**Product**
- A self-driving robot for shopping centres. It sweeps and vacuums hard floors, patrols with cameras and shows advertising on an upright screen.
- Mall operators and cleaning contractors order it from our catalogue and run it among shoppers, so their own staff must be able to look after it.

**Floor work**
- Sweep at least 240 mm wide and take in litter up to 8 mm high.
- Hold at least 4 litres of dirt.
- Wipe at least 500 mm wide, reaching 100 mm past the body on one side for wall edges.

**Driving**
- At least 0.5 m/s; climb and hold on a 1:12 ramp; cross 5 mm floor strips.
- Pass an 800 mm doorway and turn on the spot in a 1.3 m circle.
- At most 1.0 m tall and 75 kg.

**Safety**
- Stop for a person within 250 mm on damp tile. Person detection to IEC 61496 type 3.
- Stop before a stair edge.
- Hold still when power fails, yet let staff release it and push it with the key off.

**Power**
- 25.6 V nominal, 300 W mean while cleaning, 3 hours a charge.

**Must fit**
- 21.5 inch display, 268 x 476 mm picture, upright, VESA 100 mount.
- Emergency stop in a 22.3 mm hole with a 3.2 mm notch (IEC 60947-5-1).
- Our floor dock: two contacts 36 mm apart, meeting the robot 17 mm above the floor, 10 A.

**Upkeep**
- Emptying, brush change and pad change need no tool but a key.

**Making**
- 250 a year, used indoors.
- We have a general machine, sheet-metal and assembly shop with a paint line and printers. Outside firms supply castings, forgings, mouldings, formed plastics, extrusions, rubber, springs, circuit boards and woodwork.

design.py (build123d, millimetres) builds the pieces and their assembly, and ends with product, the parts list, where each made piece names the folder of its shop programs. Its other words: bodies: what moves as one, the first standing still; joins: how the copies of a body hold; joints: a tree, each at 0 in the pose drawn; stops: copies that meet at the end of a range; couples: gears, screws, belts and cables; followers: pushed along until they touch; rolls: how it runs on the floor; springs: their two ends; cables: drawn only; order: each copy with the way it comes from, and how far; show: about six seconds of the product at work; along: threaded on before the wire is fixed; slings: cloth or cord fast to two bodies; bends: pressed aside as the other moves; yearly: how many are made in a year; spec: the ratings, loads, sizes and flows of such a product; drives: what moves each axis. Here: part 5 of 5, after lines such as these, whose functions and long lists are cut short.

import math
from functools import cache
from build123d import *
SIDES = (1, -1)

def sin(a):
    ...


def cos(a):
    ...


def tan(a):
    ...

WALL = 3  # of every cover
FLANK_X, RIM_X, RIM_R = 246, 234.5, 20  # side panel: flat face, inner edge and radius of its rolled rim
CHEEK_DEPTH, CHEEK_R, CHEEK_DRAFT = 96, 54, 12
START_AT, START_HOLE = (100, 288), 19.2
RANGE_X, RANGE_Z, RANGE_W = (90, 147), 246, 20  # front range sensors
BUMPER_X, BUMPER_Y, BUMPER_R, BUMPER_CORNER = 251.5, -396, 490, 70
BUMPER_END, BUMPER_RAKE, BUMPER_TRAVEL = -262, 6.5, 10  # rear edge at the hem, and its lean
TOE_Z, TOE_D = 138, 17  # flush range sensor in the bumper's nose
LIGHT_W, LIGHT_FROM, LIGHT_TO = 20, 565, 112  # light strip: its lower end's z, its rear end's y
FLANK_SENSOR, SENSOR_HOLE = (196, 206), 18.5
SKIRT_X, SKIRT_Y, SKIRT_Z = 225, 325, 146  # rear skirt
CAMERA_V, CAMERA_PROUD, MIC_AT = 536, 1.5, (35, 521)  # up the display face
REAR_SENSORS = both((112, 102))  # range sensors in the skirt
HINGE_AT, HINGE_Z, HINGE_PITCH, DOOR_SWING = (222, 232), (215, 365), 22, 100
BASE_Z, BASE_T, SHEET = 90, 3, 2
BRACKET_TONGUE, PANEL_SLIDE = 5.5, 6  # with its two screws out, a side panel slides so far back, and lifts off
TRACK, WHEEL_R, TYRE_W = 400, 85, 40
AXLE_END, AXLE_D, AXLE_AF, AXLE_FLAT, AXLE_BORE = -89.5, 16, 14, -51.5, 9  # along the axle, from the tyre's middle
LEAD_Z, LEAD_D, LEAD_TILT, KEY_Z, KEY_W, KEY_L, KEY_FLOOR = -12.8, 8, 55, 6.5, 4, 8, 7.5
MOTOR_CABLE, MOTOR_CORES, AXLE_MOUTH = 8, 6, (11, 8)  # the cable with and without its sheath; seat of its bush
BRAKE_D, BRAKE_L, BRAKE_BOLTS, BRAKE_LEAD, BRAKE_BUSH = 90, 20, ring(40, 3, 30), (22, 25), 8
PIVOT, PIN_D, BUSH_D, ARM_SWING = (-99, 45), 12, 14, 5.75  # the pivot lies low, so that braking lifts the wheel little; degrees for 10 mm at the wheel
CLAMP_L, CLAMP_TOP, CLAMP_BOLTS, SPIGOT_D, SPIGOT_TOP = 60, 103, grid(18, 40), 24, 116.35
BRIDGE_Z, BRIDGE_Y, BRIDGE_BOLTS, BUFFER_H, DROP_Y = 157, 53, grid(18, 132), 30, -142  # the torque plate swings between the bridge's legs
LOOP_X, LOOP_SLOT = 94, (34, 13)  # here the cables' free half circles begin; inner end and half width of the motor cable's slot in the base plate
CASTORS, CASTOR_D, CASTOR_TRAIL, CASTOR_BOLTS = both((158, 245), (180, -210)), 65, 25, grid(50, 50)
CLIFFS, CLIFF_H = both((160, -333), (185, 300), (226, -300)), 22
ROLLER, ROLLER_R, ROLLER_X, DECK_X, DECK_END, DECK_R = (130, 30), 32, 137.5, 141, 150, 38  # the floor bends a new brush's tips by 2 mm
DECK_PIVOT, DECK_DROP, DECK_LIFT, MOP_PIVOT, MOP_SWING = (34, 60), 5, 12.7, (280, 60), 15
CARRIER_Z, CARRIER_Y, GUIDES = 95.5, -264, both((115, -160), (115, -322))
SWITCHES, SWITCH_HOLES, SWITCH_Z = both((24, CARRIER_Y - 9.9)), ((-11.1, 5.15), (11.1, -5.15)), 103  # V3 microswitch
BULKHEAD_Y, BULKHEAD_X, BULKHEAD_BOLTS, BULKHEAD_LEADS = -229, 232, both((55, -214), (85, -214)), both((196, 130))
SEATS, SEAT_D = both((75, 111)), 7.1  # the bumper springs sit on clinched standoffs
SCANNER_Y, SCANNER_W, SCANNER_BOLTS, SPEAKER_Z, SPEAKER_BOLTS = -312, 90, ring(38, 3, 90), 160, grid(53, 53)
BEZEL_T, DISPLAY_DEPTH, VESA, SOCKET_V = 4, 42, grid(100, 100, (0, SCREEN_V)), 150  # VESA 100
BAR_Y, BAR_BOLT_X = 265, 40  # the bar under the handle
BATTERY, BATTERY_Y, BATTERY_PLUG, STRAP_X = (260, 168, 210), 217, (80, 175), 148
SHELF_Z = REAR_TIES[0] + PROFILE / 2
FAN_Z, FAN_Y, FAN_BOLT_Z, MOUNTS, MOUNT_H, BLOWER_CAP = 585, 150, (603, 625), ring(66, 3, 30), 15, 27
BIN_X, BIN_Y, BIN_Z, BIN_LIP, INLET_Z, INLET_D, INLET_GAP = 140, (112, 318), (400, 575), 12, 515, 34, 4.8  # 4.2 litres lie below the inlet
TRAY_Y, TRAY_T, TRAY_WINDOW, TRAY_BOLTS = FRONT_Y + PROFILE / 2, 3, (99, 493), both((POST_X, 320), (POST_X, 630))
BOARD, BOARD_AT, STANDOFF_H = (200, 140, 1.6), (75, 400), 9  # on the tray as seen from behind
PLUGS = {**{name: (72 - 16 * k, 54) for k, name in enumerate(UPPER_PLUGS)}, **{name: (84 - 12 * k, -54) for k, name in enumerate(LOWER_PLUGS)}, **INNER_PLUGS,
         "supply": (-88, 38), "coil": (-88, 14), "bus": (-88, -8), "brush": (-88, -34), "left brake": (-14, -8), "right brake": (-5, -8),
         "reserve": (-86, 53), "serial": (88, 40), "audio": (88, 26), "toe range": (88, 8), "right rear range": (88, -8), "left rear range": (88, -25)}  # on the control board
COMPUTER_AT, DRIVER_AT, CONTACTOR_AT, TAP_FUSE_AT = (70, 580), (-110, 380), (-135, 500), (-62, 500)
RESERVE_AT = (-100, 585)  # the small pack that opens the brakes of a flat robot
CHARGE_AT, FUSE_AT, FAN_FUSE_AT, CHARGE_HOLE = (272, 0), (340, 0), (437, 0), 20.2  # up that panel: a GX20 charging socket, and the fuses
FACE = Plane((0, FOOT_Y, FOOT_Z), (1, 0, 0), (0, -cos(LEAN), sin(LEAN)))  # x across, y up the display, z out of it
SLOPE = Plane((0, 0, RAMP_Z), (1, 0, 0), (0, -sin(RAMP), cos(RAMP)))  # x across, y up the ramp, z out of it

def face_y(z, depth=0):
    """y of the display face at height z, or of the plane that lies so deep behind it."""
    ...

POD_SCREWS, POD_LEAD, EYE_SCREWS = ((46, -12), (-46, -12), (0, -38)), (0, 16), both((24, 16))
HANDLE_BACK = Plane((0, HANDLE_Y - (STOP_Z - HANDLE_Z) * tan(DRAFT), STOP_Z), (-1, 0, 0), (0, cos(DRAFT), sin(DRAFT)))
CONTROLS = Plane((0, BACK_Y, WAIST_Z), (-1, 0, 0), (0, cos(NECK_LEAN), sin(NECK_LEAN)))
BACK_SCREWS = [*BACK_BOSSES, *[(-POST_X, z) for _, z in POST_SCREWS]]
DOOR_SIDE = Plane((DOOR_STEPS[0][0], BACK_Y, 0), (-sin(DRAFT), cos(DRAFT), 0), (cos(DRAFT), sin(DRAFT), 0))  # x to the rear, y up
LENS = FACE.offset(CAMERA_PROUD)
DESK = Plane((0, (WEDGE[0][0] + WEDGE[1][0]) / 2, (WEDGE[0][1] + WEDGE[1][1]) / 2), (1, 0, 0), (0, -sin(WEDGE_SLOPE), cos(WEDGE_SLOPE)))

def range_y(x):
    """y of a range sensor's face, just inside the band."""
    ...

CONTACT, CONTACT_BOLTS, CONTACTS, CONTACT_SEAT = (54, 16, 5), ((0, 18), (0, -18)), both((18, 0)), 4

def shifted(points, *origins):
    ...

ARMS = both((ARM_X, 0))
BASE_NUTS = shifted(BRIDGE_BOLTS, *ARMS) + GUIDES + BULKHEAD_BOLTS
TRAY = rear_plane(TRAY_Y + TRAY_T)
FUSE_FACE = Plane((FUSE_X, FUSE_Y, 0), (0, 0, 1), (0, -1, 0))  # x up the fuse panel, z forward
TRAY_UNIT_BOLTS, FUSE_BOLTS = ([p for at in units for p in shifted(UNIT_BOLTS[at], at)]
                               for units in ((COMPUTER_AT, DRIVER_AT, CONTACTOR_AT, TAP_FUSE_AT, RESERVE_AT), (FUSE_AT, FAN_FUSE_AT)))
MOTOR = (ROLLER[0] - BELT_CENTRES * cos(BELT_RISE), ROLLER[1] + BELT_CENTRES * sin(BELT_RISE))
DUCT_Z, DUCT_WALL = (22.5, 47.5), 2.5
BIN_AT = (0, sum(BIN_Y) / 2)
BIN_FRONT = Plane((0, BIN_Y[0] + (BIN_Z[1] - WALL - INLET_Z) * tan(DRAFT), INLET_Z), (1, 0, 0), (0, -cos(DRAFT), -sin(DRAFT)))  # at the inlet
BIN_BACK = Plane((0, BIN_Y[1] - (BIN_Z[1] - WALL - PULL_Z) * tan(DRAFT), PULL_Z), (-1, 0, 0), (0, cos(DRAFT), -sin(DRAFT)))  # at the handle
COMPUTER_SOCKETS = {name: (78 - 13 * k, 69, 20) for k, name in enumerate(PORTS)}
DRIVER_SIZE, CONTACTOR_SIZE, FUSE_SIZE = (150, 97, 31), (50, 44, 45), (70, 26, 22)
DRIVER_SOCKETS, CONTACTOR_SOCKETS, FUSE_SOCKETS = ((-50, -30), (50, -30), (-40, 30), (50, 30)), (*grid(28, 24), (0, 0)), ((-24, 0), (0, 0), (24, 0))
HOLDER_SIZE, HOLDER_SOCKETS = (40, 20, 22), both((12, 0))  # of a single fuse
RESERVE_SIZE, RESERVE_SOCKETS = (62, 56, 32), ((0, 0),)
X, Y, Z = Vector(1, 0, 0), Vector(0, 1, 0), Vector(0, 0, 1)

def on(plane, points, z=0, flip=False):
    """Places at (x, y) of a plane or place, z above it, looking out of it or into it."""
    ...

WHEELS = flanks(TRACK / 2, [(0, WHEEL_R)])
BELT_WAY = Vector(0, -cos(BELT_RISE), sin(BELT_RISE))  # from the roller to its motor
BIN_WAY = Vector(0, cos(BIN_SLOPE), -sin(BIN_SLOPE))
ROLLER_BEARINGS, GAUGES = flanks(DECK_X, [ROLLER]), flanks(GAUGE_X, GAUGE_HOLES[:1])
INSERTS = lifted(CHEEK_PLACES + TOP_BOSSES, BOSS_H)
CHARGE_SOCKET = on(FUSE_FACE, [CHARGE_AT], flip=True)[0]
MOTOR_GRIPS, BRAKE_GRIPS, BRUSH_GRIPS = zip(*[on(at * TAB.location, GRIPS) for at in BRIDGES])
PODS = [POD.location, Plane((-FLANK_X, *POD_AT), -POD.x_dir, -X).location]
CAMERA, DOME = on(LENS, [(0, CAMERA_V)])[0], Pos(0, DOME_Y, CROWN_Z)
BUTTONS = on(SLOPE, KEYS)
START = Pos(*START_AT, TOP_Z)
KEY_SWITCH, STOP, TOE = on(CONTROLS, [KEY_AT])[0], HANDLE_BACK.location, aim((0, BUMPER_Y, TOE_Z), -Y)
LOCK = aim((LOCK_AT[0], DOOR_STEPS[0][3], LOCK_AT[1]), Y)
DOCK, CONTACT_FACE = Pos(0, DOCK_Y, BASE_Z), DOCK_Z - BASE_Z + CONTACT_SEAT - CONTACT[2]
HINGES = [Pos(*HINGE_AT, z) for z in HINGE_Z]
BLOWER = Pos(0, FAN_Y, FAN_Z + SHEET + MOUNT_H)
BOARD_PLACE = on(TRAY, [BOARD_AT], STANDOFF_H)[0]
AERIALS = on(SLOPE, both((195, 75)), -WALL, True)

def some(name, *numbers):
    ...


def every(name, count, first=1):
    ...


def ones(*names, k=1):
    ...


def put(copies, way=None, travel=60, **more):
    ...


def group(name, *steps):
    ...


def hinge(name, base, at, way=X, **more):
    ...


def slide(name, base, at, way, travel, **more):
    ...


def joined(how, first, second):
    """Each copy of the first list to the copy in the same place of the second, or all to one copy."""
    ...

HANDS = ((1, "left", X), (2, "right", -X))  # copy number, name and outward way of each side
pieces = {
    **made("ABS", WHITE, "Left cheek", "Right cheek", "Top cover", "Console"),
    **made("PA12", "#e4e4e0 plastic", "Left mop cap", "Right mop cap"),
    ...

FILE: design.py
bodies = {
    "frame": [],
    "bumper": [*ones("Bumper shell", "Bumper carrier", "Toe sensor"), *every("Bumper block", 2), *every("Bumper screw", 4), *every("Spring spigot", 2)],
    "brush deck": [*ones("Deck hood", "Deck duct", "Drive cap", "Deck cap", "Brush motor", "Brush belt", "Belt guard", "Front lip", "Deck lip"),
                   *[c for n in ("Gauge lug", "Gauge screw", "Drive cap screw", "Deck cap screw") for c in every(n, 2)],
                   *[c for n in ("Deck link", "Roller bearing outer ring", "Felt seal", "Motor washer", "Motor screw", "Guard screw") for c in every(n, 2)]],
    "brush": [*ones("Roller shaft", "Brush roller", "Roller pin", "Roller pulley", "Set screw"), *every("Roller bearing inner ring", 2), *every("Bristle row", 4)],
    "brush rotor": ["Brush motor shaft-1", "Motor pulley-1", "Set screw-2"],
    "fan": ["Impeller-1"],
    "mop": [*ones("Mop bar", "Mop pad", "Left mop cap", "Right mop cap"), *[c for n in ("Mop arm", "Mop block", "Mop screw", "Mop cap screw") for c in every(n, 2)],
            *every("Mop block screw", 4), *every("Rivet nut", 4)],
    "door": [*ones("Service door", "Lock barrel", "Lock nut", "Bin pad", "Tether washer", "Tether screw", "Tether nut"), "Tether eyelet-2",
             *every("Hinge leaf", 2), *every("Hinge screw", 4)],
    "lock": ["Lock plug-1"],
    "bin": [*ones("Dust bin", "Filter", "Bin handle"), *[c for n in ("Bin runner", "Bin handle seal", "Bin handle washer", "Bin handle screw") for c in every(n, 2)]],
    "stop button": ["Stop button head-1"],
}
joints = [
    slide("bumper", "frame", (0, GUIDES[2][1], CARRIER_Z), Y, [0, BUMPER_TRAVEL]),  # struck on a corner, it also turns by a degree
    hinge("brush deck", "frame", (0, *DECK_PIVOT), range=[-DECK_DROP, DECK_LIFT], holds_by="load"),  # its weight holds it on the floor
    hinge("brush", "brush deck", (0, *ROLLER)),
    hinge("brush rotor", "brush deck", (-DECK_X, *MOTOR)),
    hinge("fan", "frame", BLOWER.position, Z),
    hinge("mop", "frame", (0, *MOP_PIVOT), range=[-MOP_SWING, MOP_SWING], holds_by="load"),  # its weight holds it on the floor
    hinge("lock", "door", LOCK.position, Y, range=[0, 90], holds_by=["Lock plug-1", "Lock barrel-1"]),
    hinge("door", "frame", HINGES[0].position, -Z, range=[0, DOOR_SWING], after={"lock": 90}, holds_by="hand"),
    slide("bin", "frame", (*BIN_AT, BIN_Z[1]), BIN_WAY, [0, 260], after={"lock": 90, "door": DOOR_SWING}, comes_out=True, holds_by=["Bin gasket-1", "Filter-1"]),
    slide("stop button", "frame", STOP.position, -HANDLE_BACK.z_dir, [0, 5], holds_by=["Stop button head-1", "Stop button-1"]),
]
stops = [
    *[{"joint": "bumper", "at": at, "between": ["Bumper carrier-1", "Guide sleeve-3"]} for at in (0, BUMPER_TRAVEL)],
    *[{"joint": "brush deck", "at": at, "between": [copy, "Base plate-1"]} for at, copy in ((-DECK_DROP, "Deck link-1"), (DECK_LIFT, "Drive cap-1"))],
    *[{"joint": "mop", "at": side * MOP_SWING, "between": ["Mop arm-1", "Base plate-1"]} for side in SIDES],
    {"joint": "door", "at": 0, "between": ["Bin pad-1", "Dust bin-1"]},
    {"joint": "bin", "at": 0, "between": ["Dust bin-1", "Hose elbow-1"]},
]
BOSSES = {"Left cheek": 2, "Right cheek": 2, "Top cover": 6, "Console": 4, "Camera brow": 2, "Rear cover": 4}
joins = [
    # Nuts and standoffs are clinched: the sheet flows into their groove
    *joined("press", [*every("Clinch nut", 16), *every("Base nut", len(BASE_NUTS))], "Base plate-1"),
    *joined("press", every("Clinch nut", 4, 17), "Display cradle-1"),
    *joined("press", every("Spring spigot", 2), "Bumper carrier-1"),
    *joined("press", [*every("Spring spigot", 2, 3), *every("Speaker nut", 4), *every("Roof nut", 2)], "Bulkhead-1"),
    *joined("press", [*every("Mount nut", 3), "Lip nut-1", *every("Strap nut", 2)], 3 * ["Fan deck-1"] + 3 * ["Battery shelf-1"]),
    *joined("press", [*every("Unit nut", len(TRAY_UNIT_BOLTS)), *every("Board standoff", 6)], "Electronics tray-1"),
    *joined("press", every("Unit nut", len(FUSE_BOLTS), len(TRAY_UNIT_BOLTS) + 1), "Fuse panel-1"),
    *joined("crimp", every("Rivet nut", 4), "Mop bar-1"),  # each folds to a collar behind the wall
    *joined("press", every("Boss insert", len(INSERTS)), every("Cover boss", len(INSERTS))),  # set hot, and drawn at its hole's size: the knurl melts in
    *joined("snap", [*every("Motor cable grip", 2), *every("Cable grip", 3)], some("Spring bridge", 1, 2, 1, 2, 2)),
    *joined("glue", every("Cover boss", sum(BOSSES.values())), [f"{cover}-1" for cover, count in BOSSES.items() for _ in range(count)]),
    *joined("glue", every("Boss washer", 4), every("Cover boss", 4, 17)),
    *joined("glue", every("Panel bracket", 8), 4 * ["Left side panel-1"] + 4 * ["Right side panel-1"]),
    *joined("glue", every("Cover hanger", 2), "Rear cover-1"),
    *joined("glue", every("Hatch magnet", 2), "Brush hatch-1"),
    *joined("magnet", every("Hatch magnet", 2), "Base plate-1"),
    *joined("glue", ones("Left light diffuser", "Right light diffuser"), ones("Left side panel", "Right side panel")),
    *joined("glue", every("LED strip", 2), ones("Left light diffuser", "Right light diffuser")),
    *joined("glue", ones("Left sensor holder", "Right sensor holder"), "Sensor band-1"),
    *joined("glue", every("Range sensor", 4), 2 * ones("Left sensor holder", "Right sensor holder")),
    *joined("glue", [*every("Bumper block", 2), "Toe sensor-1"], "Bumper shell-1"),
    *joined("glue", every("Aerial", 2), "Top cover-1"),
    *joined("glue", every("Drop stop", 2), "Base plate-1"),
    *joined("glue", ones("Display bezel", "Microphone", "Touch panel"), ones("Display", "Camera brow", "Console")),
    *joined("glue", every("Bin runner", 2), "Dust bin-1"),
    *joined("glue", ones("Bin gasket", "Fan seal", "Inlet seal"), ones("Fan deck", "Fan deck", "Hose elbow")),
    *joined("glue", every("Felt seal", 2), ones("Deck cap", "Drive cap")),
    *joined("glue", ones("Battery cushion", "Bin pad"), ones("Battery strap", "Service door")),
    *joined("glue", ones("Left mop cap", "Right mop cap"), "Mop bar-1"),
    ["Mop pad-1", "Mop bar-1", "glue"],  # it clings to a hook tape that is stuck on the bar, and peels off
    *joined("press", every("Hinge pin", 2), every("Hinge post", 2)),
    *joined("glue", every("Roller bearing outer ring", 2), ones("Deck cap", "Drive cap")),
    ["Roller bearing inner ring-2", "Roller shaft-1", "glue"],
    ["Roller pin-1", "Roller shaft-1", "press"],
    *joined("clamp", every("Hose clip", 2), "Suction hose-1"),
    ["Suction hose-1", "Hose elbow-1", "press"],  # a clip clamps each end on its spigot; the lower end follows the deck
    *joined("weld", [*every("Deck link", 2), *every("Gauge lug", 2)], "Deck hood-1"),
    *joined("glue", ones("Deck duct", "Front lip", "Deck lip"), "Deck hood-1"),
    ["Filter-1", "Dust bin-1", "rests"],
]
springs = [{"copy": f"Bumper spring-{k}", "from": ["bumper", [-x, CARRIER_Y + SHEET / 2, z]], "to": ["frame", [-x, BULKHEAD_Y - SHEET / 2, z]]}
           for k, (x, z) in enumerate(SEATS, 1)]
drives = [
    {"joint": "brush", "by": ["Brush motor-1", "Brush motor shaft-1"], "rated": 0.4, "peak": 1.2, "speed": 6000},
    {"joint": "fan", "by": ["Blower-1", "Impeller-1"], "rated": 0.08, "peak": 0.12, "speed": 108000},
]
wheel_steps = []

for k, hand, out in HANDS:
    arm_body, wheel_body, (x, _) = f"{hand} arm", f"{hand} wheel", ARMS[k - 1]
    cap_screws, hub_screws, bushes = every("Axle cap screw", 4, 4 * k - 3), every("Hub screw", 6, 6 * k - 5), some("Arm bush", k, k + 2)
    dowels, brake_screws = every("Brake dowel", 3, 3 * k - 2), every("Brake screw", 3, 3 * k - 2)
    races, rings = some("Wheel bearing inner ring", k, k + 2), some("Wheel bearing outer ring", k, k + 2)
    axle_copy, hub_copy, cover_copy, stator_copy, arm_copy = ones("Wheel axle", "Wheel hub", "Hub cover", "Motor stator", "Wheel arm", k=k)
    bodies[arm_body] = [axle_copy, stator_copy, arm_copy, *ones("Stator key", "Encoder reader", "Axle cap", "Axle cable bush", "Lead sleeve", k=k), *cap_screws,
                        *bushes, *races, *ones("Brake body", "Torque plate", "Brake cable bush", k=k), *brake_screws]
    bodies[wheel_body] = [hub_copy, cover_copy, *ones("Tyre", "Motor rotor", "Encoder ring", "Axle seal", "Brake disc", k=k), *hub_screws, *rings, *dowels]
    bodies[f"{hand} gauge wheel"] = [f"Gauge wheel-{k}"]
    bodies[f"{hand} plunger"] = [f"Switch plunger-{k}"]
    joints += [
        hinge(arm_body, "frame", (x, *PIVOT), range=[-ARM_SWING, ARM_SWING]),
        hinge(wheel_body, arm_body, WHEELS[k - 1].position),
        hinge(f"{hand} gauge wheel", "brush deck", GAUGES[k - 1].position),
        slide(f"{hand} plunger", "frame", (SWITCHES[k - 1][0] + 6.3, SWITCHES[k - 1][1] + 8, SWITCH_Z + 5.15), Y, [-0.4, 1.85]),
    ]
    stops += [{"joint": arm_body, "at": ARM_SWING, "between": ones("Axle cap", "Bump stop", k=k)},
              {"joint": arm_body, "at": -ARM_SWING, "between": ones("Wheel arm", "Drop stop", k=k)}]
    springs.append({"copy": f"Wheel spring-{k}", "from": [arm_body, [x, 0, CLAMP_TOP]], "to": ["frame", [x, 0, BRIDGE_Z]]})
    drives.append({"joint": wheel_body, "by": ones("Motor stator", "Motor rotor", k=k), "rated": 5, "peak": 12, "speed": 402, "brake": True})
    joins += [
        *joined("press", ones("Stator key", "Axle cable bush", "Lead sleeve", k=k), axle_copy),
        [stator_copy, axle_copy, "glue"],
        *joined("press", dowels, cover_copy),
        [*ones("Brake cable bush", "Torque plate", k=k), "press"],
        *joined("press", [*rings, f"Axle seal-{k}", *bushes], [cover_copy, hub_copy, cover_copy, arm_copy, arm_copy]),
        *joined("glue", ones("Tyre", "Motor rotor", "Encoder ring", "Encoder reader", k=k), [hub_copy, hub_copy, cover_copy, stator_copy]),
        [f"Pin clip-{k}", f"Arm pin-{k}", "snap"],
    ]
    wheel_steps += [
        group(f"{hand} hub", put(hub_copy), put([races[1], rings[1]], -out), put(f"Motor rotor-{k}", -out), put(f"Tyre-{k}", out)),
        group(f"{hand} hub cover", put(cover_copy), put([races[0], rings[0]], out), put(f"Encoder ring-{k}", out), put([f"Axle seal-{k}", *dowels], -out)),
        group(f"{hand} brake", put(ones("Brake body", "Brake disc", k=k)), put(f"Torque plate-{k}", -out), put([*brake_screws, f"Brake cable bush-{k}"], -out)),
        group(f"{hand} drive", put(axle_copy), put(f"Axle cable bush-{k}", -out, 20), put(f"Lead sleeve-{k}", out * cos(LEAD_TILT) + Z * sin(LEAD_TILT), 25),
              put(f"Stator key-{k}", Z.cross(out), 20), put(stator_copy, out), put(f"Encoder reader-{k}", -out),
              put(f"@{hand} hub", out),
              put(f"@{hand} hub cover", -out, 100), put(hub_screws, -out), put(f"@{hand} brake", -out, 70)),
        group(f"{hand} arm", put(arm_copy), put(bushes[0], X), put(bushes[1], -X), put(f"@{hand} drive", path=[list(out * 4), [0, 0, 60]]),
              put(f"Axle cap-{k}", path=[list(out * -4), [0, 0, 60]]), put(cap_screws, -Z)),
        put(f"@{hand} arm", -Z, 200), put(f"Arm pin-{k}", out, 90), put(f"Pin clip-{k}", Z * -1, 30), put(f"Wheel spring-{k}", Z),
        group(f"{hand} bridge", put(f"Spring bridge-{k}"), put(f"Bump stop-{k}", -Z), put(f"Bump stop screw-{k}", Z),
              put([f"Motor cable grip-{k}", *some("Cable grip", *((1,), (2, 3))[k - 1])], out, 20)),
        put(f"@{hand} bridge", Z, 90),
    ]
for k, (x, y) in enumerate(CASTORS, 1):
    bodies |= {f"castor swivel {k}": [f"Castor fork-{k}"], f"castor wheel {k}": [f"Castor wheel-{k}"]}
    joints += [hinge(f"castor swivel {k}", "frame", (x, y, BASE_Z), Z), hinge(f"castor wheel {k}", f"castor swivel {k}", (x, y + CASTOR_TRAIL, CASTOR_D / 2))]

BEHIND, UNDER, BEHIND_CONTROLS = -FACE.z_dir, -SLOPE.z_dir, -CONTROLS.z_dir
side_steps = []
for k, hand, out in HANDS:
    name = hand.capitalize()
    side_steps += [
        group(f"{hand} side", put(f"{name} side panel-1"), put([*every("Panel bracket", 4, 4 * k - 3), f"{name} light diffuser-1"], -out), put(f"LED strip-{k}", -out),
              put(ones("Side depth sensor", "Round range sensor", k=k), out), put(f"Side pod-{k}", out),
              put([*every("Pod screw", 3, 3 * k - 2), *every("Depth sensor screw", 2, 2 * k - 1), f"Sensor nut-{k}"], -out)),
        put(f"@{hand} side", path=[[0, PANEL_SLIDE, 0], list(out * 120)]), put(every("Side panel screw", 2, 2 * k - 1), Y),
    ]
order = [
    # base plate, castors and cliff sensors
    put("Base plate-1"), put([*every("Clinch nut", 16), *every("Cliff sensor", len(CLIFFS))], Z), put(every("Cliff sensor nut", len(CLIFFS)), Z),
    put(every("Base nut", len(BASE_NUTS)), -Z, 20),
    *[put(ones("Castor plate", "Castor fork", "Castor wheel", k=k), -Z, 120) for k in range(1, 5)],
    put([*every("Castor screw", 16), *every("Arm clevis", 2), *every("Pivot lug", 4), *every("Drop stop", 2)], -Z, 100), put(every("Base screw", 16), Z),
    # brush deck and mop arms
    group("shaft", put("Roller shaft-1"), put("Roller pin-1", BELT_WAY)),
    *[group(name.lower(), put(f"{name}-1"), put(ones("Roller bearing inner ring", "Roller bearing outer ring", k=k), -out), put(f"Felt seal-{k}", -out))
      for (k, _, out), name in zip(HANDS, ("Deck cap", "Drive cap"))],
    group("hood", put("Deck hood-1"), put(every("Deck link", 2), -Y), put(every("Gauge lug", 2), Y)),
    group("deck", put("@hood"), put("Deck duct-1", -Y), put(ones("Front lip", "Deck lip"), -Z), put("@drive cap", -X), put(every("Drive cap screw", 2), -X),
          put("@shaft", X, 340), put(ones("Brush motor", "Brush motor shaft"), BELT_WAY, 70), put(every("Motor washer", 2), -X), put(every("Motor screw", 2), -X),
          put("Roller pulley-1", -X), put("Motor pulley-1", -X), put(every("Set screw", 2), BELT_WAY, 20), put("Brush belt-1", in_place="wound"),
          put("Belt guard-1", -X), put(every("Guard screw", 2), -X),
          *[put(f"{name}-{k}", out) for k, _, out in HANDS for name in ("Gauge wheel", "Gauge screw")]),
    put(some("Pivot washer", 1, 3), X, 20), put(some("Pivot washer", 2, 4), -X, 20),
    put("@deck", -Z, 120), put(every("Mop arm", 2), -Z, 120), put(some("Pivot screw", 1, 3), X, 30), put(some("Pivot screw", 2, 4), -X, 30),
    # wheels
    *wheel_steps, put(every("Bridge screw", 8), Z),
    # bumper guide, bulkhead and charging block
    put([*every("Slide pad", 4), "Switch block-1"], Z),
    group("carrier", put("Bumper carrier-1"), put(every("Spring spigot", 2), -Y, 20)), put("@carrier", Z),
    *[put(every(name, 4), Z) for name in ("Guide sleeve", "Guide keeper", "Guide screw")],
    *[put(ones("Bumper switch", "Switch plunger", k=k), Z) for k in (1, 2)], put(every("Switch screw", 4), Z),
    put(every("Switch washer", 4), -Z), put(every("Switch lock nut", 4), -Z), put(every("Bumper spring", 2), Y, 40),
    group("bulkhead", put("Bulkhead-1"), put([*every("Spring spigot", 2, 3), *every("Speaker nut", 4)], Y), put(every("Roof nut", 2), -Z, 20),
          put(["Speaker-1", *every("Grommet", 2), *every("Bumper buffer", 2)], -Y), put(every("Speaker screw", 4), -Y), put(every("Buffer screw", 2), Y),
          put("Laser scanner-1", Z), put(every("Scanner screw", 3), -Z, 30)),
    put("@bulkhead", path=[[0, 10, 0], [0, 0, 200]]), put(every("Bulkhead screw", 4), Z),
    group("charging block", put("Charging block-1"), put(every("Charging contact", 2), -Z), put(every("Contact screw", 4), Z, 90)),
    put("Tray grommet-2", Z), put("@charging block", -Z, 100), put(every("Charging block screw", 4), Z),
    # frame
    put([*every("Front upright", 2), *every("Rear upright", 2)], Z), put(every("Upright screw", 4), -Z, 30),
    put([*every("Slot nut", 14), *some("Slot nut", 17, 18, 23, 24), *every("Rear cover nut", len(BACK_SCREWS)), *every("Side panel nut", 4)], Z, 640),
    put(every("Bulkhead stay", 2), Z), put(every("Bulkhead screw", 2, 5), Z), put(every("Frame screw", 2, 15), -Y, 30),
    group("shelf bearer", put("Cross member-3"), put("Slot nut-15", X), put("Slot nut-16", -X)), put("@shelf bearer", Y),
    put(every("Cross member", 2), -Y),
    *[put(every(name, 3, 4 * k - 3), out) for k, _, out in HANDS for name in ("Cross member washer", "Cross member screw")],
    # electronics, air path and battery shelf
    group("tray", put("Electronics tray-1"), put([*every("Unit nut", len(TRAY_UNIT_BOLTS)), *every("Board standoff", 6)], -Y),
          put(ones("Computer", "Wheel driver", "Contactor", "Precharge fuse", "Reserve battery", "Tray grommet"), Y), put(every("Unit screw", len(TRAY_UNIT_BOLTS)), Y),
          put("Control board-1", Y), put(every("Board screw", 6), Y)),
    put("@tray", path=[[0, 20, 0], [0, 0, 600]]), put(every("Frame screw", 4, 11), Y),
    group("shelf", put("Battery shelf-1"), put("Lip nut-1", -Y, 30), put(every("Strap nut", 2), -Z, 20)),
    put("@shelf", path=[[0, 0, 5], [0, 250, 0]]), put(every("Frame screw", 2, 19), Z),
    group("fuse panel", put("Fuse panel-1"), put(every("Unit nut", len(FUSE_BOLTS), len(TRAY_UNIT_BOLTS) + 1), Y),
          put(ones("Main fuse", "Blower fuse", "Charge socket"), -Y), put(every("Unit screw", len(FUSE_BOLTS), len(TRAY_UNIT_BOLTS) + 1), -Y), put("Charge socket nut-1", Y)),
    put("@fuse panel", Y, 100), put(every("Frame screw", 2, 21), -X, 60),
    group("hose", put("Suction hose-1"), put("Hose clip-1", -Z), put("Hose clip-2", Z)), put("@hose", Z, 90),
    group("fan deck", put("Fan deck-1"), put(every("Mount nut", 3), -Z), put(ones("Left bin rail", "Right bin rail", "Hose elbow", "Bin gasket"), -Z),
          put(every("Fan deck screw", 6), Z),
          put("Inlet seal-1", -BIN_FRONT.z_dir),
          put([*every("Blower mount", 3), "Fan seal-1"], Z), put(ones("Blower", "Impeller"), Z), put(every("Blower screw", 3), Z)),
    put("@fan deck", path=[[0, 0, 30], [0, 300, 0]]), put(every("Frame screw", 2, 7), -X, 30), put(every("Frame screw", 2, 9), X, 30),
    # The blower needs this member's room on its way in
    put("Cross member-4", Y), *[put(f"{name}-{4 * k}", out) for k, _, out in HANDS for name in ("Cross member washer", "Cross member screw")],
    # top and sides
    group("console", put("Console-1"), put("Touch panel-1", path=[list(DESK.z_dir * -8), [0, 0, -80]]), put(every("Console button", 2), -UNDER),
          put([*every("Console button nut", 2), *every("Cover boss", 4, 11)], UNDER),
          put(every("Boss insert", 4, 11), UNDER)),
    group("handle bar", put("Handle bar-1"), put(some("Slot nut", 19, 21), X, 200), put(some("Slot nut", 20, 22), -X, 200)),
    group("top frame", put("Top frame-1"), put("@handle bar", -Z, 100), put(every("Frame screw", 2, 17), Z), put("Handle bar screw-1", X), put("Handle bar screw-2", -X)),
    group("top", put("Top cover-1"), put([*every("Cover boss", 4, 5), *every("Aerial", 2)], UNDER), put(every("Boss insert", 4, 5), UNDER),
          put(every("Cover boss", 2, 9), -Z), put(every("Boss insert", 2, 9), -Z),
          put(ones("Stop button", "Stop button head"), HANDLE_BACK.z_dir), put("Switch nut-1", -HANDLE_BACK.z_dir, 30), put("Stop contacts-1", -HANDLE_BACK.z_dir, 15),
          put("Start button-1", Z), put("Start button nut-1", -Z), put("@top frame", -Z, 150), put(every("Cover screw", 4, 5), UNDER),
          put(every("Cover screw", 2, 9), -Z),
          put("@console", Z, 100), put(every("Cover screw", 4, 11), UNDER)),
    put("@top", path=[list(SLOPE.y_dir * 55), [0, 0, 200]]), put(every("Frame screw", 3), X), put(every("Frame screw", 3, 4), -X),
    *side_steps,
    # the roller goes in through its hatch, as in service
    put(["Brush roller-1", *every("Bristle row", 4)], X, 400), put("@deck cap", path=[[14, 0, 0], [0, 14, 0], [120, 0, 0]]),
    put(every("Deck cap screw", 2), path=[[22, 0, 0], [0, 8, 0], [120, 0, 0]]),
    group("hatch", put("Brush hatch-1"), put(every("Hatch magnet", 2), -X, 20)), put("@hatch", X, 40),
    # front
    group("brow", put("Camera brow-1"), put(ones("Front camera", "Camera lens"), -BEHIND), put("Dome camera-1", Z),
          put(ones("Camera nut", "Microphone"), BEHIND, 35), put(["Camera nut-2", *every("Cover boss", 2, 15)], -Z),
          put(every("Boss insert", 2, 15), -Z)),
    *[group(f"{hand} cheek", put(f"{hand.capitalize()} cheek-1"), put(every("Cover boss", 2, 2 * k - 1), -out), put(every("Boss insert", 2, 2 * k - 1), -out))
      for k, hand, out in HANDS],
    group("front", put("Display cradle-1"), put(every("Clinch nut", 4, 17), -Y, 12), put(ones("Display", "Display pane"), -BEHIND),
          put(every("Display screw", 4), BEHIND, 30), put("Display bezel-1", -BEHIND),
          put("@brow", Z, 120), put(every("Cover screw", 2, 15), -Z), put("@left cheek", X, 100), put("@right cheek", -X, 100), put(every("Cover screw", 2), -X),
          put(every("Cover screw", 2, 3), X)),
    put("@front", -Y, 350),
    put(every("Cradle washer", 4), Y, 400), put(every("Cradle screw", 4), Y, 400),
    group("band", put("Sensor band-1"), put(ones("Left sensor holder", "Right sensor holder"), Y), put(every("Range sensor", 4), Y)), put("@band", -Y, 160),
    put(every("Band screw", 4), -Z, 30),
    # bumper and rear
    group("bumper", put("Bumper shell-1"), put([*every("Bumper block", 2), "Toe sensor-1"], Y)), put("@bumper", -Y, 170), put(every("Bumper screw", 4), -Z),
    group("strap", put("Battery strap-1"), put("Battery cushion-1", -Z)),
    *[put(copy, path=[[0, 0, 23], [0, 250, 0]]) for copy in ("Battery-1", "@strap")], put(every("Strap screw", 2), Z),
    group("rear", put("Rear cover-1"), put([*every("Cover boss", 4, 17), *every("Hinge block", 2)], -Y), put(every("Boss washer", 4), -Y),
          put(every("Cover hanger", 2), Z), put([*every("Hinge post", 2), *every("Round range sensor", 2, 3)], Y),
          put([*every("Post screw", 4), *every("Sensor nut", 2, 3)], -Y),
          put("Key switch-1", -BEHIND_CONTROLS), put("Switch nut-2", BEHIND_CONTROLS), put("Key contacts-1", BEHIND_CONTROLS)),
    put("@rear", Y, 300), *[put(every(name, len(BACK_SCREWS)), Y) for name in ("Rear cover washer", "Rear cover screw")], put(every("Hanger screw", 2), -Z, 80),
    group("bin", put("Dust bin-1"), put(every("Bin runner", 2), -Z), put(every("Bin handle seal", 2), BIN_BACK.z_dir, 30), put("Bin handle-1", BIN_BACK.z_dir),
          *[put(every(name, 2), -BIN_BACK.z_dir, 30) for name in ("Bin handle washer", "Bin handle screw")], put("Filter-1", Z)),
    put("@bin", BIN_WAY, 260),
    # The tether's two screws go in with the door ajar
    put(["Door tether-1", *every("Tether eyelet", 2)], Y), put("Lip screw-1", path=[[0, 8.5, 0], [-40, 0, 0], [0, 80, 0]]),
    put("Tether nut-1", path=[[0, -1, 0], [-40, 0, 0], [0, 80, 0]]),
    group("door", put("Service door-1"), put(every("Hinge leaf", 2), DOOR_SIDE.z_dir), put(every("Hinge screw", 4), -DOOR_SIDE.z_dir), put("Lock barrel-1", Y),
          put("Lock nut-1", -Y), put(ones("Lock plug", "Bin pad"), -Y)),
    put("@door", path=[[-18, 0, 0], [0, 160, 0]]), put(every("Hinge pin", 2), Z),
    put("Tether washer-1", Y), put("Tether screw-1", Y),
    # mop
    group("mop", put("Mop bar-1"), put(every("Rivet nut", 4), Z), put("Right mop cap-1", -X), put("Left mop cap-1", X), put(every("Mop cap screw", 2), -Y),
          put("Mop pad-1", -Z), put(every("Mop block", 2), Z), put(every("Mop block screw", 4), Z)),
    put("@mop", Y, 80), put(every("Mop screw", 2), X, 30),
]


# ---------------------------------------------------------------- cables
# Rails
#   battery    25.6 V, 40 A fuse   pack -> distribution block at the door -> contactor (40 A) and control board (10 A)
#   charging   29.2 V, 10 A        the dock's contacts, and the socket at the door for a robot that has run flat -> the pack's two charging ports
#   drives     25.6 V, 36 A peak   contactor -> wheel driver (2 x 15 A peak)
#   precharge  25.6 V, 0.26 A      board, through 100 ohm -> 1 A fuse -> the contactor's output, before it closes; the board reads that rail on the same wire
#   blower     25.6 V, 6 A         contactor -> its own 10 A fuse at the door -> blower; each fuse is fed in the rail's own gauge
#   brush      25.6 V, 6 A peak    through the board's 7 A fuse, relay, transistor and shunt -> brush motor (2 A); 0.5 s above 3 A counts as a jam, and stops it
#   logic      25.6 V, 3.9 A       through the board's 6.3 A fuse and the key switch -> computer (1 A), scanner, converters, the wheel driver's logic and the stop loop
#   stop loop  25.6 V, 1.1 A       logic -> stop button -> coils of contactor and relay, precharge, and both wheel brakes (2 x 0.45 A)
#   reserve    25.6 V, 0.9 A       a small pack, charged by the board through a diode and a resistor -> release button -> both wheel brakes, and nothing else
#   12 V       2.2 A               board -> display and light strips
#   5 V        1 A                 board -> range and cliff sensors, amplifier, start lamp, the transistors' gate buffer and the 3.3 V of the controller
#   USB        from the computer -> cameras, depth sensors and touch panel
# Each hub motor has one screened 8 mm cable from the wheel driver: 3 x 1.5 mm2 for the phases, and nine cores for Hall sensors and encoder.
# The wheel driver and the pack's BMS are on the board's CAN bus, and the computer on its RS-232 port. The BMS reports charge, current and charger; at 10% the
# robot goes to its dock, which the scanner finds. The blower has its own driver, and takes its speed signal from the board.
# Range sensors are on the board's I2C bus; cliff sensors and buttons on its inputs. On the board each rail has its own series of plugs, and each function its own poles.
# The stop button has two channels of opposite polarity: one feeds the stop loop, the other grounds the wheel driver's safe-torque-off input. The board reads
# both, the contactor's mirror contact and the drives' rail, and starts only if they agree. Without the stop loop, springs close the brakes; the console's
# right button, fed ahead of the key, opens them while it is held, so that staff can push the robot.
# The scanner's two safety outputs each hold a force-guided relay on the board, which it checks by their break contacts. Their make contacts and both bumper
# switches lie in series with the wheel driver's forward inhibit: any of them brakes the wheels and leaves only reverse, without the computer or the controller.
# The scanner's protective field reaches 300 mm beyond the bumper, for a stop of 120 mm from 0.5 m/s on damp tile with its own delay. Only while the wheel driver
# signals less than 0.1 m/s, as at the dock, does it take its short field: the stop is then 5 mm, within the bumper's travel.
# A robot that a floor strip stops backs off 0.3 m, and takes the strip with a run-up.
# Limits in the wheel driver: 0.5 m/s, and 0.4 m/s down a ramp, which a tilt sensor on the board reports; 0.5 m/s2 when starting, 0.2 m/s in reverse, and 0.3 m/s while scanner or range sensors see anything within 1 m.
# Each cable holds all the cores of its unit; ties, plugs and spiral wrap are left out
def bends(d, start, *legs):
    """Points and directions along a cable; each leg gives a point, or the coordinates that change."""
    corners = [Vector(start)]
    for leg in legs:
        corners.append(Vector(*[leg.get(c, v) for c, v in zip("xyz", corners[-1])]) if isinstance(leg, dict) else Vector(leg))
    ways = [(b - a).normalized() for a, b in zip(corners, corners[1:])]
    points = [(corners[0], ways[0])]
    for corner, before, after in zip(corners[1:], ways, ways[1:]):
        lead = 4 * d * tan(before.get_angle(after) / 2)
        points += [(corner - before * lead, before), (corner + after * lead, after)]
    return [*points, (corners[-1], ways[-1])]


def cable(d, *legs, colour="black", body="frame", then=None, loop=False):
    """then: the body of its far end and the legs on that body. What lies between the two is its slack; a loop is a half circle that hangs free."""
    near, far = bends(d, *legs), bends(d, *then[1:]) if then else []
    if loop:
        (top, out), (foot, _) = near[-1], far[0]
        radius, up = (top - foot).length / 2, (top - foot).normalized()
        upper, lower = (((top + foot) / 2 + (up * cos(a) + out * sin(a)) * radius, out * cos(a) - up * sin(a)) for a in (60, 120))
        near, far = [*near, upper], [lower, *far]
    points = [(body, *point) for point in near] + [(then[0], *point) for point in far]
    return {"d": d, "finish": f"{colour} rubber", "through": [[on_body, [round(v, 1) for v in at], [round(v, 3) for v in way]] for on_body, at, way in points]}


def to(**coordinates):
    return coordinates


def spot(place, *point):
    return ((place.location if isinstance(place, Plane) else place) * Pos(*point)).position


def plug(name):
    return spot(BOARD_PLACE, *PLUGS[name], BOARD[2])


def port(name):
    return spot(on(TRAY, [COMPUTER_AT])[0], *COMPUTER_SOCKETS[name])


def sockets(at, points, depth, plane=TRAY):
    return [place.position for place in on(plane, shifted(points, at), depth + 6)]


def gripped(grip, x, height, end=LOOP_X):
    """The legs of a cable that comes down from this height at x, outside a bridge's tab, and runs in through its grip."""
    side, (_, y, z) = math.copysign(1, grip.position.X), grip.position
    return (side * x, y, height), to(z=z), to(x=side * end)


def into(end, way, length):
    """The last two points of a cable that enters its socket from that way."""
    return Vector(end) + Vector(way) * length, end


FUSE_IN, FUSE_TAP, FUSE_OUT = sockets(FUSE_AT, FUSE_SOCKETS, FUSE_SIZE[2], FUSE_FACE)
FAN_FUSE_OUT, FAN_FUSE_IN = sockets(FAN_FUSE_AT, HOLDER_SOCKETS, HOLDER_SIZE[2], FUSE_FACE)
TAP_FUSE_IN, TAP_FUSE_OUT = sockets(TAP_FUSE_AT, HOLDER_SOCKETS, HOLDER_SIZE[2])
[RESERVE_OUT] = sockets(RESERVE_AT, RESERVE_SOCKETS, RESERVE_SIZE[2])
TO_BLOWER, CONTACTOR_IN, TO_BOARD, CONTACTOR_OUT, TO_PRECHARGE = sockets(CONTACTOR_AT, CONTACTOR_SOCKETS, CONTACTOR_SIZE[2])
*MOTOR_OUTS, DRIVER_IN, DRIVER_BUS = sockets(DRIVER_AT, DRIVER_SOCKETS, DRIVER_SIZE[2])
PACK = Vector(BATTERY_PLUG[0], BATTERY_Y - BATTERY[1] / 2 - 14, SHELF_Z + SHEET + BATTERY_PLUG[1])
PACK_POWER, PACK_DATA, PACK_CHARGE, *PACK_DOCK = (PACK + Vector(x, 0, z) for x, z in ((10, 10), (-22, 10), (22, -12), (-6, -12), (-22, -12)))
SCANNER_DATA, SCANNER_OUT = (Vector(side * 15, SCANNER_Y + SCANNER_W / 2, 240) for side in SIDES)
NEAR, FAR, FAN_OUT, WINDOW_Z = -55, -40, 318, TRAY_WINDOW[1]  # planes of the loom behind the tray, and where it spreads
cables = [
    # supply and drives
    cable(9, PACK_POWER, to(y=60), *into(FUSE_IN, -Y, 106), colour="red"),
    cable(9, FUSE_OUT, to(y=45), *into(CONTACTOR_IN, Y, 83), colour="red"),
    cable(9, CONTACTOR_OUT, to(y=2), *into(DRIVER_IN, Y, 54), colour="red"),
    cable(6, FUSE_TAP, to(y=22), *into(plug("supply"), Y, 100), colour="red"),
    cable(5, TO_BOARD, to(y=-16), *into(plug("coil") - Z * 3, Y, 62), colour="yellow"),
    cable(9, TO_PRECHARGE, to(y=5), *into(TAP_FUSE_IN, Y, 66), colour="red"),
    cable(3, TAP_FUSE_OUT, to(y=-44), *into(plug("coil") + Z * 3, Y, 34), colour="red"),
    cable(9, TO_BLOWER, to(y=70), *into(FAN_FUSE_IN, -Y, 96), colour="red"),
    cable(6, FAN_FUSE_OUT, to(y=125), to(x=172, y=90, z=490), to(z=508, y=45), to(z=652), to(y=FAN_Y), to(x=BLOWER_CAP), colour="red"),
    cable(4, plug("blower"), to(y=-20), to(z=652), to(y=FAN_Y), to(x=-BLOWER_CAP)),
    cable(4, plug("bus"), to(y=-30), *into(DRIVER_BUS, Y, 22)),
    cable(3, plug("reserve"), to(y=-22), to(z=560), *into(RESERVE_OUT, Y, 29), colour="red"),
    cable(5, plug("brush"), to(y=-31), to(z=272), *gripped(BRUSH_GRIPS[1], 135, 272, 76), to(z=110), colour="red",
          then=("brush deck", (-92, MOTOR[0] - 26, MOTOR[1]), to(y=MOTOR[0] - 21))),
    cable(4, plug("battery"), to(y=14), *into(PACK_DATA, -Y, 85)),
    cable(6, spot(CHARGE_SOCKET, 0, 0, -13.5), to(y=85), *into(PACK_CHARGE, -Y, 34), colour="red"),
    *[cable(4, spot(DOCK, *at, CONTACT_FACE + CONTACT[2]), to(z=45), to(x=side * 3, z=72), to(z=112), to(y=5 - side * 3), to(x=45 + side * 5, y=45 - side * 3),
            (end.X, 90, 200), *into(end, -Y, 29), colour=colour) for at, end, side, colour in zip(CONTACTS, PACK_DOCK, SIDES, ("red", "black"))],
    # computer, display and cameras
    cable(5, plug("computer"), to(y=-18), to(z=680), *into(port("power"), Z, 31), colour="red"),
    *[cable(3, plug(name), to(y=y), to(z=674), *into(port(name), Z, 25)) for name, y in (("serial", -34), ("audio", -27))],
    cable(4, plug("display"), to(y=NEAR), to(x=-TRAY_WINDOW[0], z=WINDOW_Z), to(y=-130), *into(spot(FACE, -25, SOCKET_V, -DISPLAY_DEPTH - 8), BEHIND, 35)),
    cable(5, port("video"), to(z=685), to(y=-115), to(z=540), *into(spot(FACE, 20, SOCKET_V, -DISPLAY_DEPTH - 8), BEHIND, 40)),
    cable(4, port("camera"), to(z=760), *into(spot(CAMERA, 0, 0, -30), BEHIND, 45)),
    cable(4, port("dome"), to(z=770), *into(spot(DOME, 0, 0, -25), -Z, 18)),
    cable(3.5, port("microphone"), to(z=750), *into(spot(LENS, *MIC_AT, -WALL - 4.5), BEHIND, 60)),
    cable(4, port("touch"), to(z=700), *into(spot(DESK, -50, 0, -WALL - 9), -DESK.z_dir, 75)),
    cable(5, port("scanner"), to(z=675), to(y=10), to(x=30, z=480), to(z=SCANNER_DATA.Z), *into(SCANNER_DATA, Y, 60), colour="blue"),
    cable(5, plug("scanner"), to(y=-31), to(z=FAN_OUT - 8), *into(SCANNER_OUT, Y, 236), colour="yellow"),
    # rear sensors, buttons, toe sensor and speaker
    cable(3, plug("right rear range"), to(y=30), to(z=300), (-REAR_SENSORS[0][0], 95, 200), to(z=REAR_SENSORS[0][1]), to(y=SKIRT_Y - 20)),
    cable(3, plug("left rear range"), to(y=18), to(z=290), (-96, 110, 186), to(z=140), to(x=-REAR_SENSORS[1][0]), to(z=REAR_SENSORS[1][1]), to(y=SKIRT_Y - 20)),
    cable(4, plug("key"), to(y=-8), to(z=560), *into(spot(KEY_SWITCH, 0, 0, -46), BEHIND_CONTROLS, 100)),
    cable(4, plug("stop"), to(y=-25), to(z=620), (62, 120, 745), (62, BAR_Y, 772), *into(spot(STOP, -15, 0, -30), X, 47), colour="yellow"),
    cable(3, plug("start"), to(y=-28), to(z=660), (START_AT[0], 150, 750), *into(spot(START, 0, 0, -28), -Z, 48)),
    *[cable(3, plug(name), to(y=-28), to(z=690), *into(spot(place, 0, 0, -18), UNDER, 35)) for name, place in zip(("key 1", "release"), BUTTONS)],
    cable(3, plug("toe range"), to(y=-62), to(x=-174, z=392), to(z=FAN_OUT), to(x=-166, z=230), to(y=-140), (-BULKHEAD_LEADS[0][0], -200, BULKHEAD_LEADS[0][1] + 4), to(y=-262),
          to(x=-150, y=-290), then=("bumper", (-60, BUMPER_Y + 56, TOE_Z), to(x=0), spot(TOE, 0, 0, -22))),
    cable(3, plug("speaker"), to(y=NEAR), to(z=FAN_OUT), to(x=0, z=SPEAKER_Z - 25), to(y=BULKHEAD_Y + 13)),
]
for k, hand, out in HANDS:
    side, wheel = out.X, WHEELS[k - 1]
    front, rear, corner = CLIFFS[k - 1::2]
    lead_x, lead_z = BULKHEAD_LEADS[k - 1]
    light = Vector(side * (RIM_X - 2), face_y(LIGHT_FROM + 15, CHEEK_DEPTH + 12), LIGHT_FROM + 15)
    terminal = Vector(SWITCHES[k - 1][0] + 2, SWITCHES[k - 1][1] - 14, SWITCH_Z + 5)
    down = lambda name, y, x, z: (plug(f"{hand} {name}"), to(y=y), to(z=FAN_OUT), to(x=side * x, z=z))
    cables += [
        cable(MOTOR_CABLE, MOTOR_OUTS[k - 1], to(y=-12), *gripped(MOTOR_GRIPS[k - 1], 150, 305), colour="orange",
              then=(f"{hand} arm", spot(wheel, 0, 0, LOOP_X - TRACK / 2), spot(wheel, 0, 0, LEAD_Z - 18)), loop=True),
        cable(MOTOR_CORES, *[spot(wheel, *p) for p in ((0, -1, LEAD_Z - 18), (0, -1, LEAD_Z - 1), (0, (3 - LEAD_Z) * tan(LEAD_TILT), 3))], colour="orange", body=f"{hand} arm"),
        cable(5, plug(f"{hand} brake"), to(y=-22), to(z=285), *gripped(BRAKE_GRIPS[k - 1], 135, 285), colour="yellow",
              then=(f"{hand} arm", spot(wheel, *BRAKE_LEAD, LOOP_X - TRACK / 2), spot(wheel, *BRAKE_LEAD, AXLE_FLAT)), loop=True),
        cable(2, *[spot(wheel, *p) for p in ((8, -29, -5), (23, -22, -5), (23, 12, -5), (12, 20, 3))], body=f"{hand} arm"),
        *[cable(3, *down(f"{name} range", NEAR, x, z), to(y=-240), *into((side * x, range_y(x) + 24, RANGE_Z), Y, 30))
          for name, x, z in zip(("inner", "outer"), RANGE_X, (222, 232))],
        cable(3, *down("bumper", NEAR, 160, 238), to(y=-140), *into((lead_x - side * 4, terminal.Y - 16, lead_z), Y, 110), to(x=side * 70),
              to(x=terminal.X, z=terminal.Z), terminal, colour="yellow"),
        cable(3, *down("front cliff", NEAR, 172, 244), to(y=-140), (lead_x + side * 4, -190, lead_z), to(y=-297), (*front, lead_z), to(z=BASE_Z + CLIFF_H)),
        cable(3, *down("corner cliff", (NEAR + FAR) / 2, 180, 225), to(y=-125), (lead_x, -180, lead_z - 4), to(y=-250), *into((*corner, lead_z - 4), Y, 22),
              to(z=BASE_Z + CLIFF_H)),
        cable(3, *down("rear cliff", FAR, 168, 195), to(y=110), to(z=126), to(y=215), *into((*rear, 126), -Y, 30), to(z=BASE_Z + CLIFF_H)),
        cable(3, *down("flank", FAR, 177, FLANK_SENSOR[1]), to(y=FLANK_SENSOR[0]), to(x=side * (FLANK_X - 20))),
        cable(3, plug(f"{hand} light"), to(y=NEAR), to(x=side * 4.5 - TRAY_WINDOW[0], z=WINDOW_Z), to(y=-108), *into(light, -out, 70)),
        cable(4, port(f"{hand} depth"), to(z=670), *into(spot(PODS[k - 1], *POD_LEAD, 0), -out, 45)),
        cable(2, port(f"{hand} aerial"), to(z=705), spot(SLOPE, side * 95, 75, -55), spot(SLOPE, side * 95, 75, -16),
              *into(spot(AERIALS[k - 1], 0, 0, 1.5), UNDER, 11.5)),
    ]

product = {
    "name": "Cleaning, patrol and signage robot",
    "yearly": 250,
    "pieces": pieces,
    "bodies": bodies,
    "joins": joins,
    "joints": joints,
    "stops": stops,
    "springs": springs,
    "drives": drives,
    "couples": [{"follows": "brush rotor", "drive": "brush", "between": ["Motor pulley-1", "Roller pulley-1"], "belt": "Brush belt-1"}],
    "followers": [{"joint": f"{hand} plunger", "between": [f"Switch plunger-{k}", "Bumper carrier-1"], "toward": 1} for k, hand, _ in HANDS],
    "slings": [["Door tether-1", "frame", "door"]],
    "bends": [["Suction hose-1", "Deck duct-1"], *[[copy, "Bumper carrier-1"] for copy in every("Bumper buffer", 2)]],
    "rolls": {"along": [0, -1, 0], "wheels": [*[[f"{hand} wheel", f"Tyre-{k}"] for k, hand, _ in HANDS],
                                              *[[f"castor wheel {k}", f"Castor wheel-{k}"] for k in range(1, 5)],
                                              *[[f"{hand} gauge wheel", f"Gauge wheel-{k}"] for k, hand, _ in HANDS]]},
    "cables": cables,
    "order": order,
    "show": [
        {"light": True, "seconds": 0.4},
        {"move": {"roll": 500, "brush": -2160, "fan": 4320}, "seconds": 1.4, "steady": True},
        {"move": {"roll": 620, "brush": -2880, "fan": 5760, "left arm": 4, "right arm": 4, "brush deck": 8, "mop": 8}, "seconds": 0.4, "steady": True},
        {"move": {"roll": 800, "brush": -3600, "fan": 7200, "left arm": 0, "right arm": 0, "brush deck": 0, "mop": 0}, "seconds": 0.6, "steady": True},
        {"move": {"bumper": BUMPER_TRAVEL}, "seconds": 0.2},
        {"move": {"bumper": 0, "roll": 600, **{f"castor swivel {k}": 180 for k in range(1, 5)}}, "seconds": 1},
        {"move": {"lock": 90}, "seconds": 0.3},
        {"move": {"door": DOOR_SWING}, "seconds": 0.8},
        {"move": {"bin": 200}, "seconds": 0.8},
    ],
    "spec": {"size": [None, None, 889], "grams": 60000, "volts": 25.6, "watts": 300, "run_hours": 3,
             "flows": [{"of": "air", "bar": 0.05, "in": [0, ROLLER[0] - DECK_R - 4, sum(DUCT_Z) / 2], "out": list(BIN_FRONT.offset(-WALL - 2).origin), "bore": 25}]},
}
